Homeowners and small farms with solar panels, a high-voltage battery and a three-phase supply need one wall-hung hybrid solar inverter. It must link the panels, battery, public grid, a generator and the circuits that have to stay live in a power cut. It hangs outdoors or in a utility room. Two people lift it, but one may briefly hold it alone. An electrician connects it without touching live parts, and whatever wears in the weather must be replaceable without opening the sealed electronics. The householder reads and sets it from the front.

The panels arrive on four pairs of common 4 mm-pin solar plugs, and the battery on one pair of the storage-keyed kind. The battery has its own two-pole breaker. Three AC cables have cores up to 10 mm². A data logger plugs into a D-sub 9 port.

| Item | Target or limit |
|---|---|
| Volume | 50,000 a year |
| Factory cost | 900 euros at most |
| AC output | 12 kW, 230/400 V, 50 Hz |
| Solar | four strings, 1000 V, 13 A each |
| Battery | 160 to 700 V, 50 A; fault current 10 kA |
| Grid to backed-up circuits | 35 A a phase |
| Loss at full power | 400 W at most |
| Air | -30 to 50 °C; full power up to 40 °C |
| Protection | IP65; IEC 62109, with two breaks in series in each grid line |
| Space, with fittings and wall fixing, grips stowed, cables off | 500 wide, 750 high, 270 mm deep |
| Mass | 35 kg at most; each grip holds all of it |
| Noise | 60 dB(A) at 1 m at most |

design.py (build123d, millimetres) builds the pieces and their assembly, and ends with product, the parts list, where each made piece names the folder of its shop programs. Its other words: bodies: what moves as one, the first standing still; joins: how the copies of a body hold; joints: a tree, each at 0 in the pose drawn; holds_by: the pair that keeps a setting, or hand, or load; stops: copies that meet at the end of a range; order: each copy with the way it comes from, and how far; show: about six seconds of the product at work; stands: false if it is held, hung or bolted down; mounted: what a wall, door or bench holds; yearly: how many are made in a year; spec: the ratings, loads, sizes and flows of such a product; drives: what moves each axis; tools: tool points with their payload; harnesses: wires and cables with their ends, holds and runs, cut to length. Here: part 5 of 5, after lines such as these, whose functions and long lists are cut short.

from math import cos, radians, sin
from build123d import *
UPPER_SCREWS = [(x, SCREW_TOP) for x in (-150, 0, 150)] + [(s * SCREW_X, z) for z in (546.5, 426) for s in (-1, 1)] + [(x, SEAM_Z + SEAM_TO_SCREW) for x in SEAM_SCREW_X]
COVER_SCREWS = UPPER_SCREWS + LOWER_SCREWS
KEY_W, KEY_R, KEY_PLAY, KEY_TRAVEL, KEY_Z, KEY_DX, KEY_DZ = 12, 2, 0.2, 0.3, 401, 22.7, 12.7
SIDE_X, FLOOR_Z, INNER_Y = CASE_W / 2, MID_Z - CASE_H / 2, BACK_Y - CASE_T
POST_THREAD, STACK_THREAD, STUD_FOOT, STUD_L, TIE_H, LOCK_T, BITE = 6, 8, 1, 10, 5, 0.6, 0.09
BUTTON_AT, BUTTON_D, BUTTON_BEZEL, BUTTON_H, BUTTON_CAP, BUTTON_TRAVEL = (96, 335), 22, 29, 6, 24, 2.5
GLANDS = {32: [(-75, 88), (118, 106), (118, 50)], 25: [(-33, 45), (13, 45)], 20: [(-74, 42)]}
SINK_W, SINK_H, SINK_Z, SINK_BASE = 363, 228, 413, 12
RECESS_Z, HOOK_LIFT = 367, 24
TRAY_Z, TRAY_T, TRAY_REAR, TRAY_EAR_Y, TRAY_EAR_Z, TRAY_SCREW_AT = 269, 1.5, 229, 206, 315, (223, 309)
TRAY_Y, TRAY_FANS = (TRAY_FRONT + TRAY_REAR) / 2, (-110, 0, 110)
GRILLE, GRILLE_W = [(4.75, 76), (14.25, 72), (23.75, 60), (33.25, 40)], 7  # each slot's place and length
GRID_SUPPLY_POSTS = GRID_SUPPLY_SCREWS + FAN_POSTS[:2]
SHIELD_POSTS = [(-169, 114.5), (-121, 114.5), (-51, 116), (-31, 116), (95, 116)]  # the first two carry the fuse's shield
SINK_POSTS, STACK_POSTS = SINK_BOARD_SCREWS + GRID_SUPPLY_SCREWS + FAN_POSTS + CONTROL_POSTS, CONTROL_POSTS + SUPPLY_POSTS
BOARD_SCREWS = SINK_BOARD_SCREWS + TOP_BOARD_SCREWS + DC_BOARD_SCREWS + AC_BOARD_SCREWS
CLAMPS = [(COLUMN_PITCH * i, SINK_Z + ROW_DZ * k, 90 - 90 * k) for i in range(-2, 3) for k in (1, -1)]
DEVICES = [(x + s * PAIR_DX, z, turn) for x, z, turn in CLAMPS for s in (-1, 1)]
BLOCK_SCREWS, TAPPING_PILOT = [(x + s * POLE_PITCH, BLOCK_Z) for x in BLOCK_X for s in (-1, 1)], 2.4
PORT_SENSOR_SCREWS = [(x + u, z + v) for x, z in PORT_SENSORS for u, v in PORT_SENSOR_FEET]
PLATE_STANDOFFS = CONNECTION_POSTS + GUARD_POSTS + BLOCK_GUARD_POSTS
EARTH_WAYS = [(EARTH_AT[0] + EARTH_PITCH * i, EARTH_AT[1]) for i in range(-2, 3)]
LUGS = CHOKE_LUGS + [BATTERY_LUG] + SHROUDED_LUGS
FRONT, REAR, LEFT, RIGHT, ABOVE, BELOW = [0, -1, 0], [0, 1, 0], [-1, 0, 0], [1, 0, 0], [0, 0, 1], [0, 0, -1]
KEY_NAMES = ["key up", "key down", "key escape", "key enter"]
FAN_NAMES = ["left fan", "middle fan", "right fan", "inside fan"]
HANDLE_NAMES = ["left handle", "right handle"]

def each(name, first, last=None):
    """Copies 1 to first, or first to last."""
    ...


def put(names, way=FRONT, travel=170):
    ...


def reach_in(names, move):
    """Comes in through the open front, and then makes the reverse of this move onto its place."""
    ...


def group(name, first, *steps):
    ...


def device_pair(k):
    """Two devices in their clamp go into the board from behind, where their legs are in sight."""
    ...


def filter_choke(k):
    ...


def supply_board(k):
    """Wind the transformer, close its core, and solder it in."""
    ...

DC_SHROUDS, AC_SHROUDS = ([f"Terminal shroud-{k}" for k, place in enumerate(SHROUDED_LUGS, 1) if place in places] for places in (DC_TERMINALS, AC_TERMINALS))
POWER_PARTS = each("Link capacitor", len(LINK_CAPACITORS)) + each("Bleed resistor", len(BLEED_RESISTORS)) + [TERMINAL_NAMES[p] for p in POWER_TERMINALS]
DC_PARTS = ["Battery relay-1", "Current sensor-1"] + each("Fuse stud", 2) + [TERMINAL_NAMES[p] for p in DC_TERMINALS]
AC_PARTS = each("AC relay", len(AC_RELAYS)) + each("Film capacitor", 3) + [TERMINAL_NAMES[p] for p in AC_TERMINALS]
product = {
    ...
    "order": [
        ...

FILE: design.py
        put(each("Small lock washer", 5, 6) + each("Large lock washer", 2, len(EARTH_WAYS) + 1)),
        put(each("Earth bar screw", 2) + each("Earth screw", len(EARTH_WAYS))),
        # Power stage. The devices are soldered in while they lie on a gauge plate with the sink's posts; the ceramic pads have thermal paste on both faces
        put(each("Sink post", len(SINK_POSTS)) + ["Thermistor-1"]),
        group("pads", "Leg insulator-1", put(each("Ceramic pad", len(DEVICES)), REAR, 20)),
        put("@pads"),
        put("Thermistor screw-1"),
        group("power board", "Power board-1", put(POWER_PARTS), *(step for k in range(len(CLAMPS)) for step in device_pair(k))),
        put("@power board"),
        put(each("Clamp screw", len(CLAMPS))),  # through the board
        {"put": ["DC insulator-1"], "path": [[0, -30, 0], [14, 0, -37], [0, -150, 0]]},
        {"put": ["AC insulator-1"], "path": [[0, -30, 0], [-14, 0, -37], [0, -150, 0]]},
        group("DC board", "DC board-1", put(DC_PARTS), put(DC_SHROUDS), *filter_choke(0), *filter_choke(1)),
        {"put": ["@DC board"], "path": [[6, -45, 0], [8, 0, -37], [0, -130, 0]]},
        group("AC board", "AC board-1", put(AC_PARTS), put(AC_SHROUDS), *filter_choke(2), *filter_choke(3)),
        {"put": ["@AC board"], "path": [[0, -45, 0], [-14, 0, -37], [0, -130, 0]]},
        put(each("Board screw", len(BOARD_SCREWS)) + each("Plate post", 5) + each("Shield post", len(SHIELD_POSTS))),
        {"put": ["Arc sensor-1"], "path": [[22, 0, 0], [0, 0, 30], [0, -170, 0]]},
        {"put": each("Sensor nut", 2), "path": [[25, 0, 0], [0, 0, 30], [0, -170, 0]]},
        put("Battery fuse-1"),
        put(each("Fuse nut", 2)),
        reach_in("Bus bar-2", [0, 0, 62]),
        {"put": ["Bus bar-1", "Bus bar-3", "Bus bar-4"], "path": [[0, -15, 0], [0, 0, 62], [0, -170, 0]]},
        put(each("Bar screw", 8)),
        group("isolator", "Isolator body-1"),  # its four rear terminals are wired on the bench
        reach_in("@isolator", [32, 0, 0]),
        put("Isolator nut-1", LEFT, 30),
        put("Isolator knob-1", LEFT, 30),
        put(["Button body-1", "Button cap-1"], LEFT, 40),
        reach_in("Button nut-1", [30, 0, 0]),
        put(each("Lug screw", len(LUGS))),
        put(["Lower shield-1", "Fuse shield-1"]),
        put(each("Shield screw", len(SHIELD_POSTS))),
        # Upper deck
        put(each("Stack post", len(STACK_POSTS)) + each("Deck post", len(GRID_SUPPLY_POSTS)) + each("Fan post", 2)),
        *supply_board(0),
        *supply_board(1),
        put("Control board-1"),
        put(each("Stack screw", len(STACK_POSTS)) + each("Deck screw", 2) + each("Fan spacer", 2)),
        group("inside fan", "Fan plate-1", put(["Fan frame-4", "Fan rotor-4"], REAR, 30), put("Fan guard-1"), put(each("Inside fan screw", 4))),
        put("@inside fan"),
        put(each("Plate screw", 4)),
        group("terminal deck", "Terminal plate-1", put(each("Plate standoff", len(PLATE_STANDOFFS)), REAR, 20), put(each("Terminal block", 3) + each("Port sensor", 2)),
              put(each("Block screw", len(BLOCK_SCREWS + PORT_SENSOR_SCREWS)), REAR, 20), put(each("Terminal link", 12)), put(each("Link screw", 12))),
        put("@terminal deck"),
        put(each("Plate screw", 5, 8)),
        put("Connection board-1"),
        put(each("Guard post", 6) + each("Connection screw", 4)),
        put(each("Terminal screw", 24)),
        put(["Clear guard-1", "Terminal guard-1"]),
        put(each("Guard screw", 6)),
        # Fan tray
        group("fan tray", "Fan tray-1", put("Tray grommet-1", BELOW, 20), *(put([f"Fan frame-{k}", f"Fan rotor-{k}"], ABOVE, 60) for k in (1, 2, 3)), put(each("Fan screw", 12), BELOW, 20)),
        {"put": ["@fan tray"], "path": [[0, STUD_L, 0], [0, 0, -50], [0, 110, 0]]},
        *(put(f"{name}-{k}", way, 30) for k, way in ((1, LEFT), (2, RIGHT)) for name in ("Tray lock washer", "Tray screw")),
        # Covers
        reach_in(each("Small lock washer", 2), [-25, 0, 0]),
        reach_in(each("Earth nut", 2), [-25, 0, 0]),
        group("upper cover", "Upper cover-1", put("Earth stud-3", REAR, 30), put(each("Display standoff", 4), FRONT, 30), put(each("Light pipe", 4), REAR, 30),
              put("Overlay-1", FRONT, 20), put("Face film-1", FRONT, 20), put("Screen gasket-1", REAR, 30),
              group("display", "Display board-1", *(put([f"Key base-{k}", f"Key cap-{k}"], FRONT, 20) for k in range(1, 5)), put("Screen-1", FRONT, 20), put("Window-1", FRONT, 20)),
              put("@display", REAR, 30), put(each("Display screw", 4) + ["Small lock washer-3"], REAR, 30), put(["Earth nut-3", "Upper gasket-1"], REAR, 30)),
        put("@upper cover", FRONT, 40),
        put(each("Cover screw", len(UPPER_SCREWS)), FRONT, 30),
        group("wiring cover", "Wiring cover-1", put("Earth stud-4", REAR, 30), put("Small lock washer-4", REAR, 30), put(["Earth nut-4", "Lower gasket-1"], REAR, 30)),
        put("@wiring cover", FRONT, 40),
        put(each("Cover screw", len(UPPER_SCREWS) + 1, len(COVER_SCREWS)), FRONT, 30),
        # Hanging: the hooks drop over the bracket's lips
        group("bracket", "Wall bracket-1", put(each("Wall anchor", 4), FRONT, 90)),
        {"put": ["@bracket"], "path": [[0, 0, -HOOK_LIFT - 2], [0, 60, 0]]},
        put("Lock screw-1", LEFT, 30),
        put("Lock screw-2", RIGHT, 30),
    ],
    "show": [
        {"move": {"isolator": 90, **{name: 90 for name in HANDLE_NAMES}}, "seconds": 1},
        {"move": {"isolator": 0, **{name: 0 for name in HANDLE_NAMES}}, "seconds": 1},
        {"move": {"power button": BUTTON_TRAVEL}, "seconds": 0.4},
        {"light": True, "seconds": 0.4},
        *({"move": {name: travel}, "seconds": 0.15} for name in KEY_NAMES for travel in (KEY_TRAVEL, 0)),
        {"move": {name: 2160 for name in FAN_NAMES}, "seconds": 2.5, "steady": True},
    ],
    "stands": False,
    "mounted": ["Wall bracket-1", *each("Wall anchor", 4)],
    "spec": {
        "grams": 30900,
        "volts": 400, "amps": 17.4, "hz": 50, "ka": 6, "bil_kv": 6, "watts": 12000, "watts_lost": 364, "cooling": "forced air", "ip": "IP65",
        "use": "outdoor", "celsius": [-40, 60], "ambient": 45,
        "swap": {"pull": ABOVE, "grip": "Handle bar-1", "release": "Lock screw-1", "live": False, "tools": True},
        "loads": [{"on": "Handle bar-1", "newtons": 303, "way": ABOVE}],  # one handle carries the whole weight
        "flows": [{"of": "air", "in": [0, TRAY_Y + GRILLE[2][0], TRAY_Z + TRAY_T / 2], "out": [0, TRAY_Y, SINK_Z + SINK_H / 2 - 1]}],
        "mates": [
            *(["Case tub-1", f"gland hole M{d}", [*GLANDS[d][0], FLOOR_Z], BELOW] for d in GLANDS),
            ["Large gland-1", "gland M32"],
            ["Middle gland-1", "gland M25"],
            ["Small gland-1", "gland M20"],
            ["Solar plus connector-1", "PV male"],
            ["Solar minus connector-1", "PV female"],
            ["Case tub-1", "22 mm hole", [-SIDE_X, *BUTTON_AT], LEFT],
            ["Button body-1", "22 mm device"],
            ["Battery fuse-1", "strip fuse 61"],
        ],
    },
}
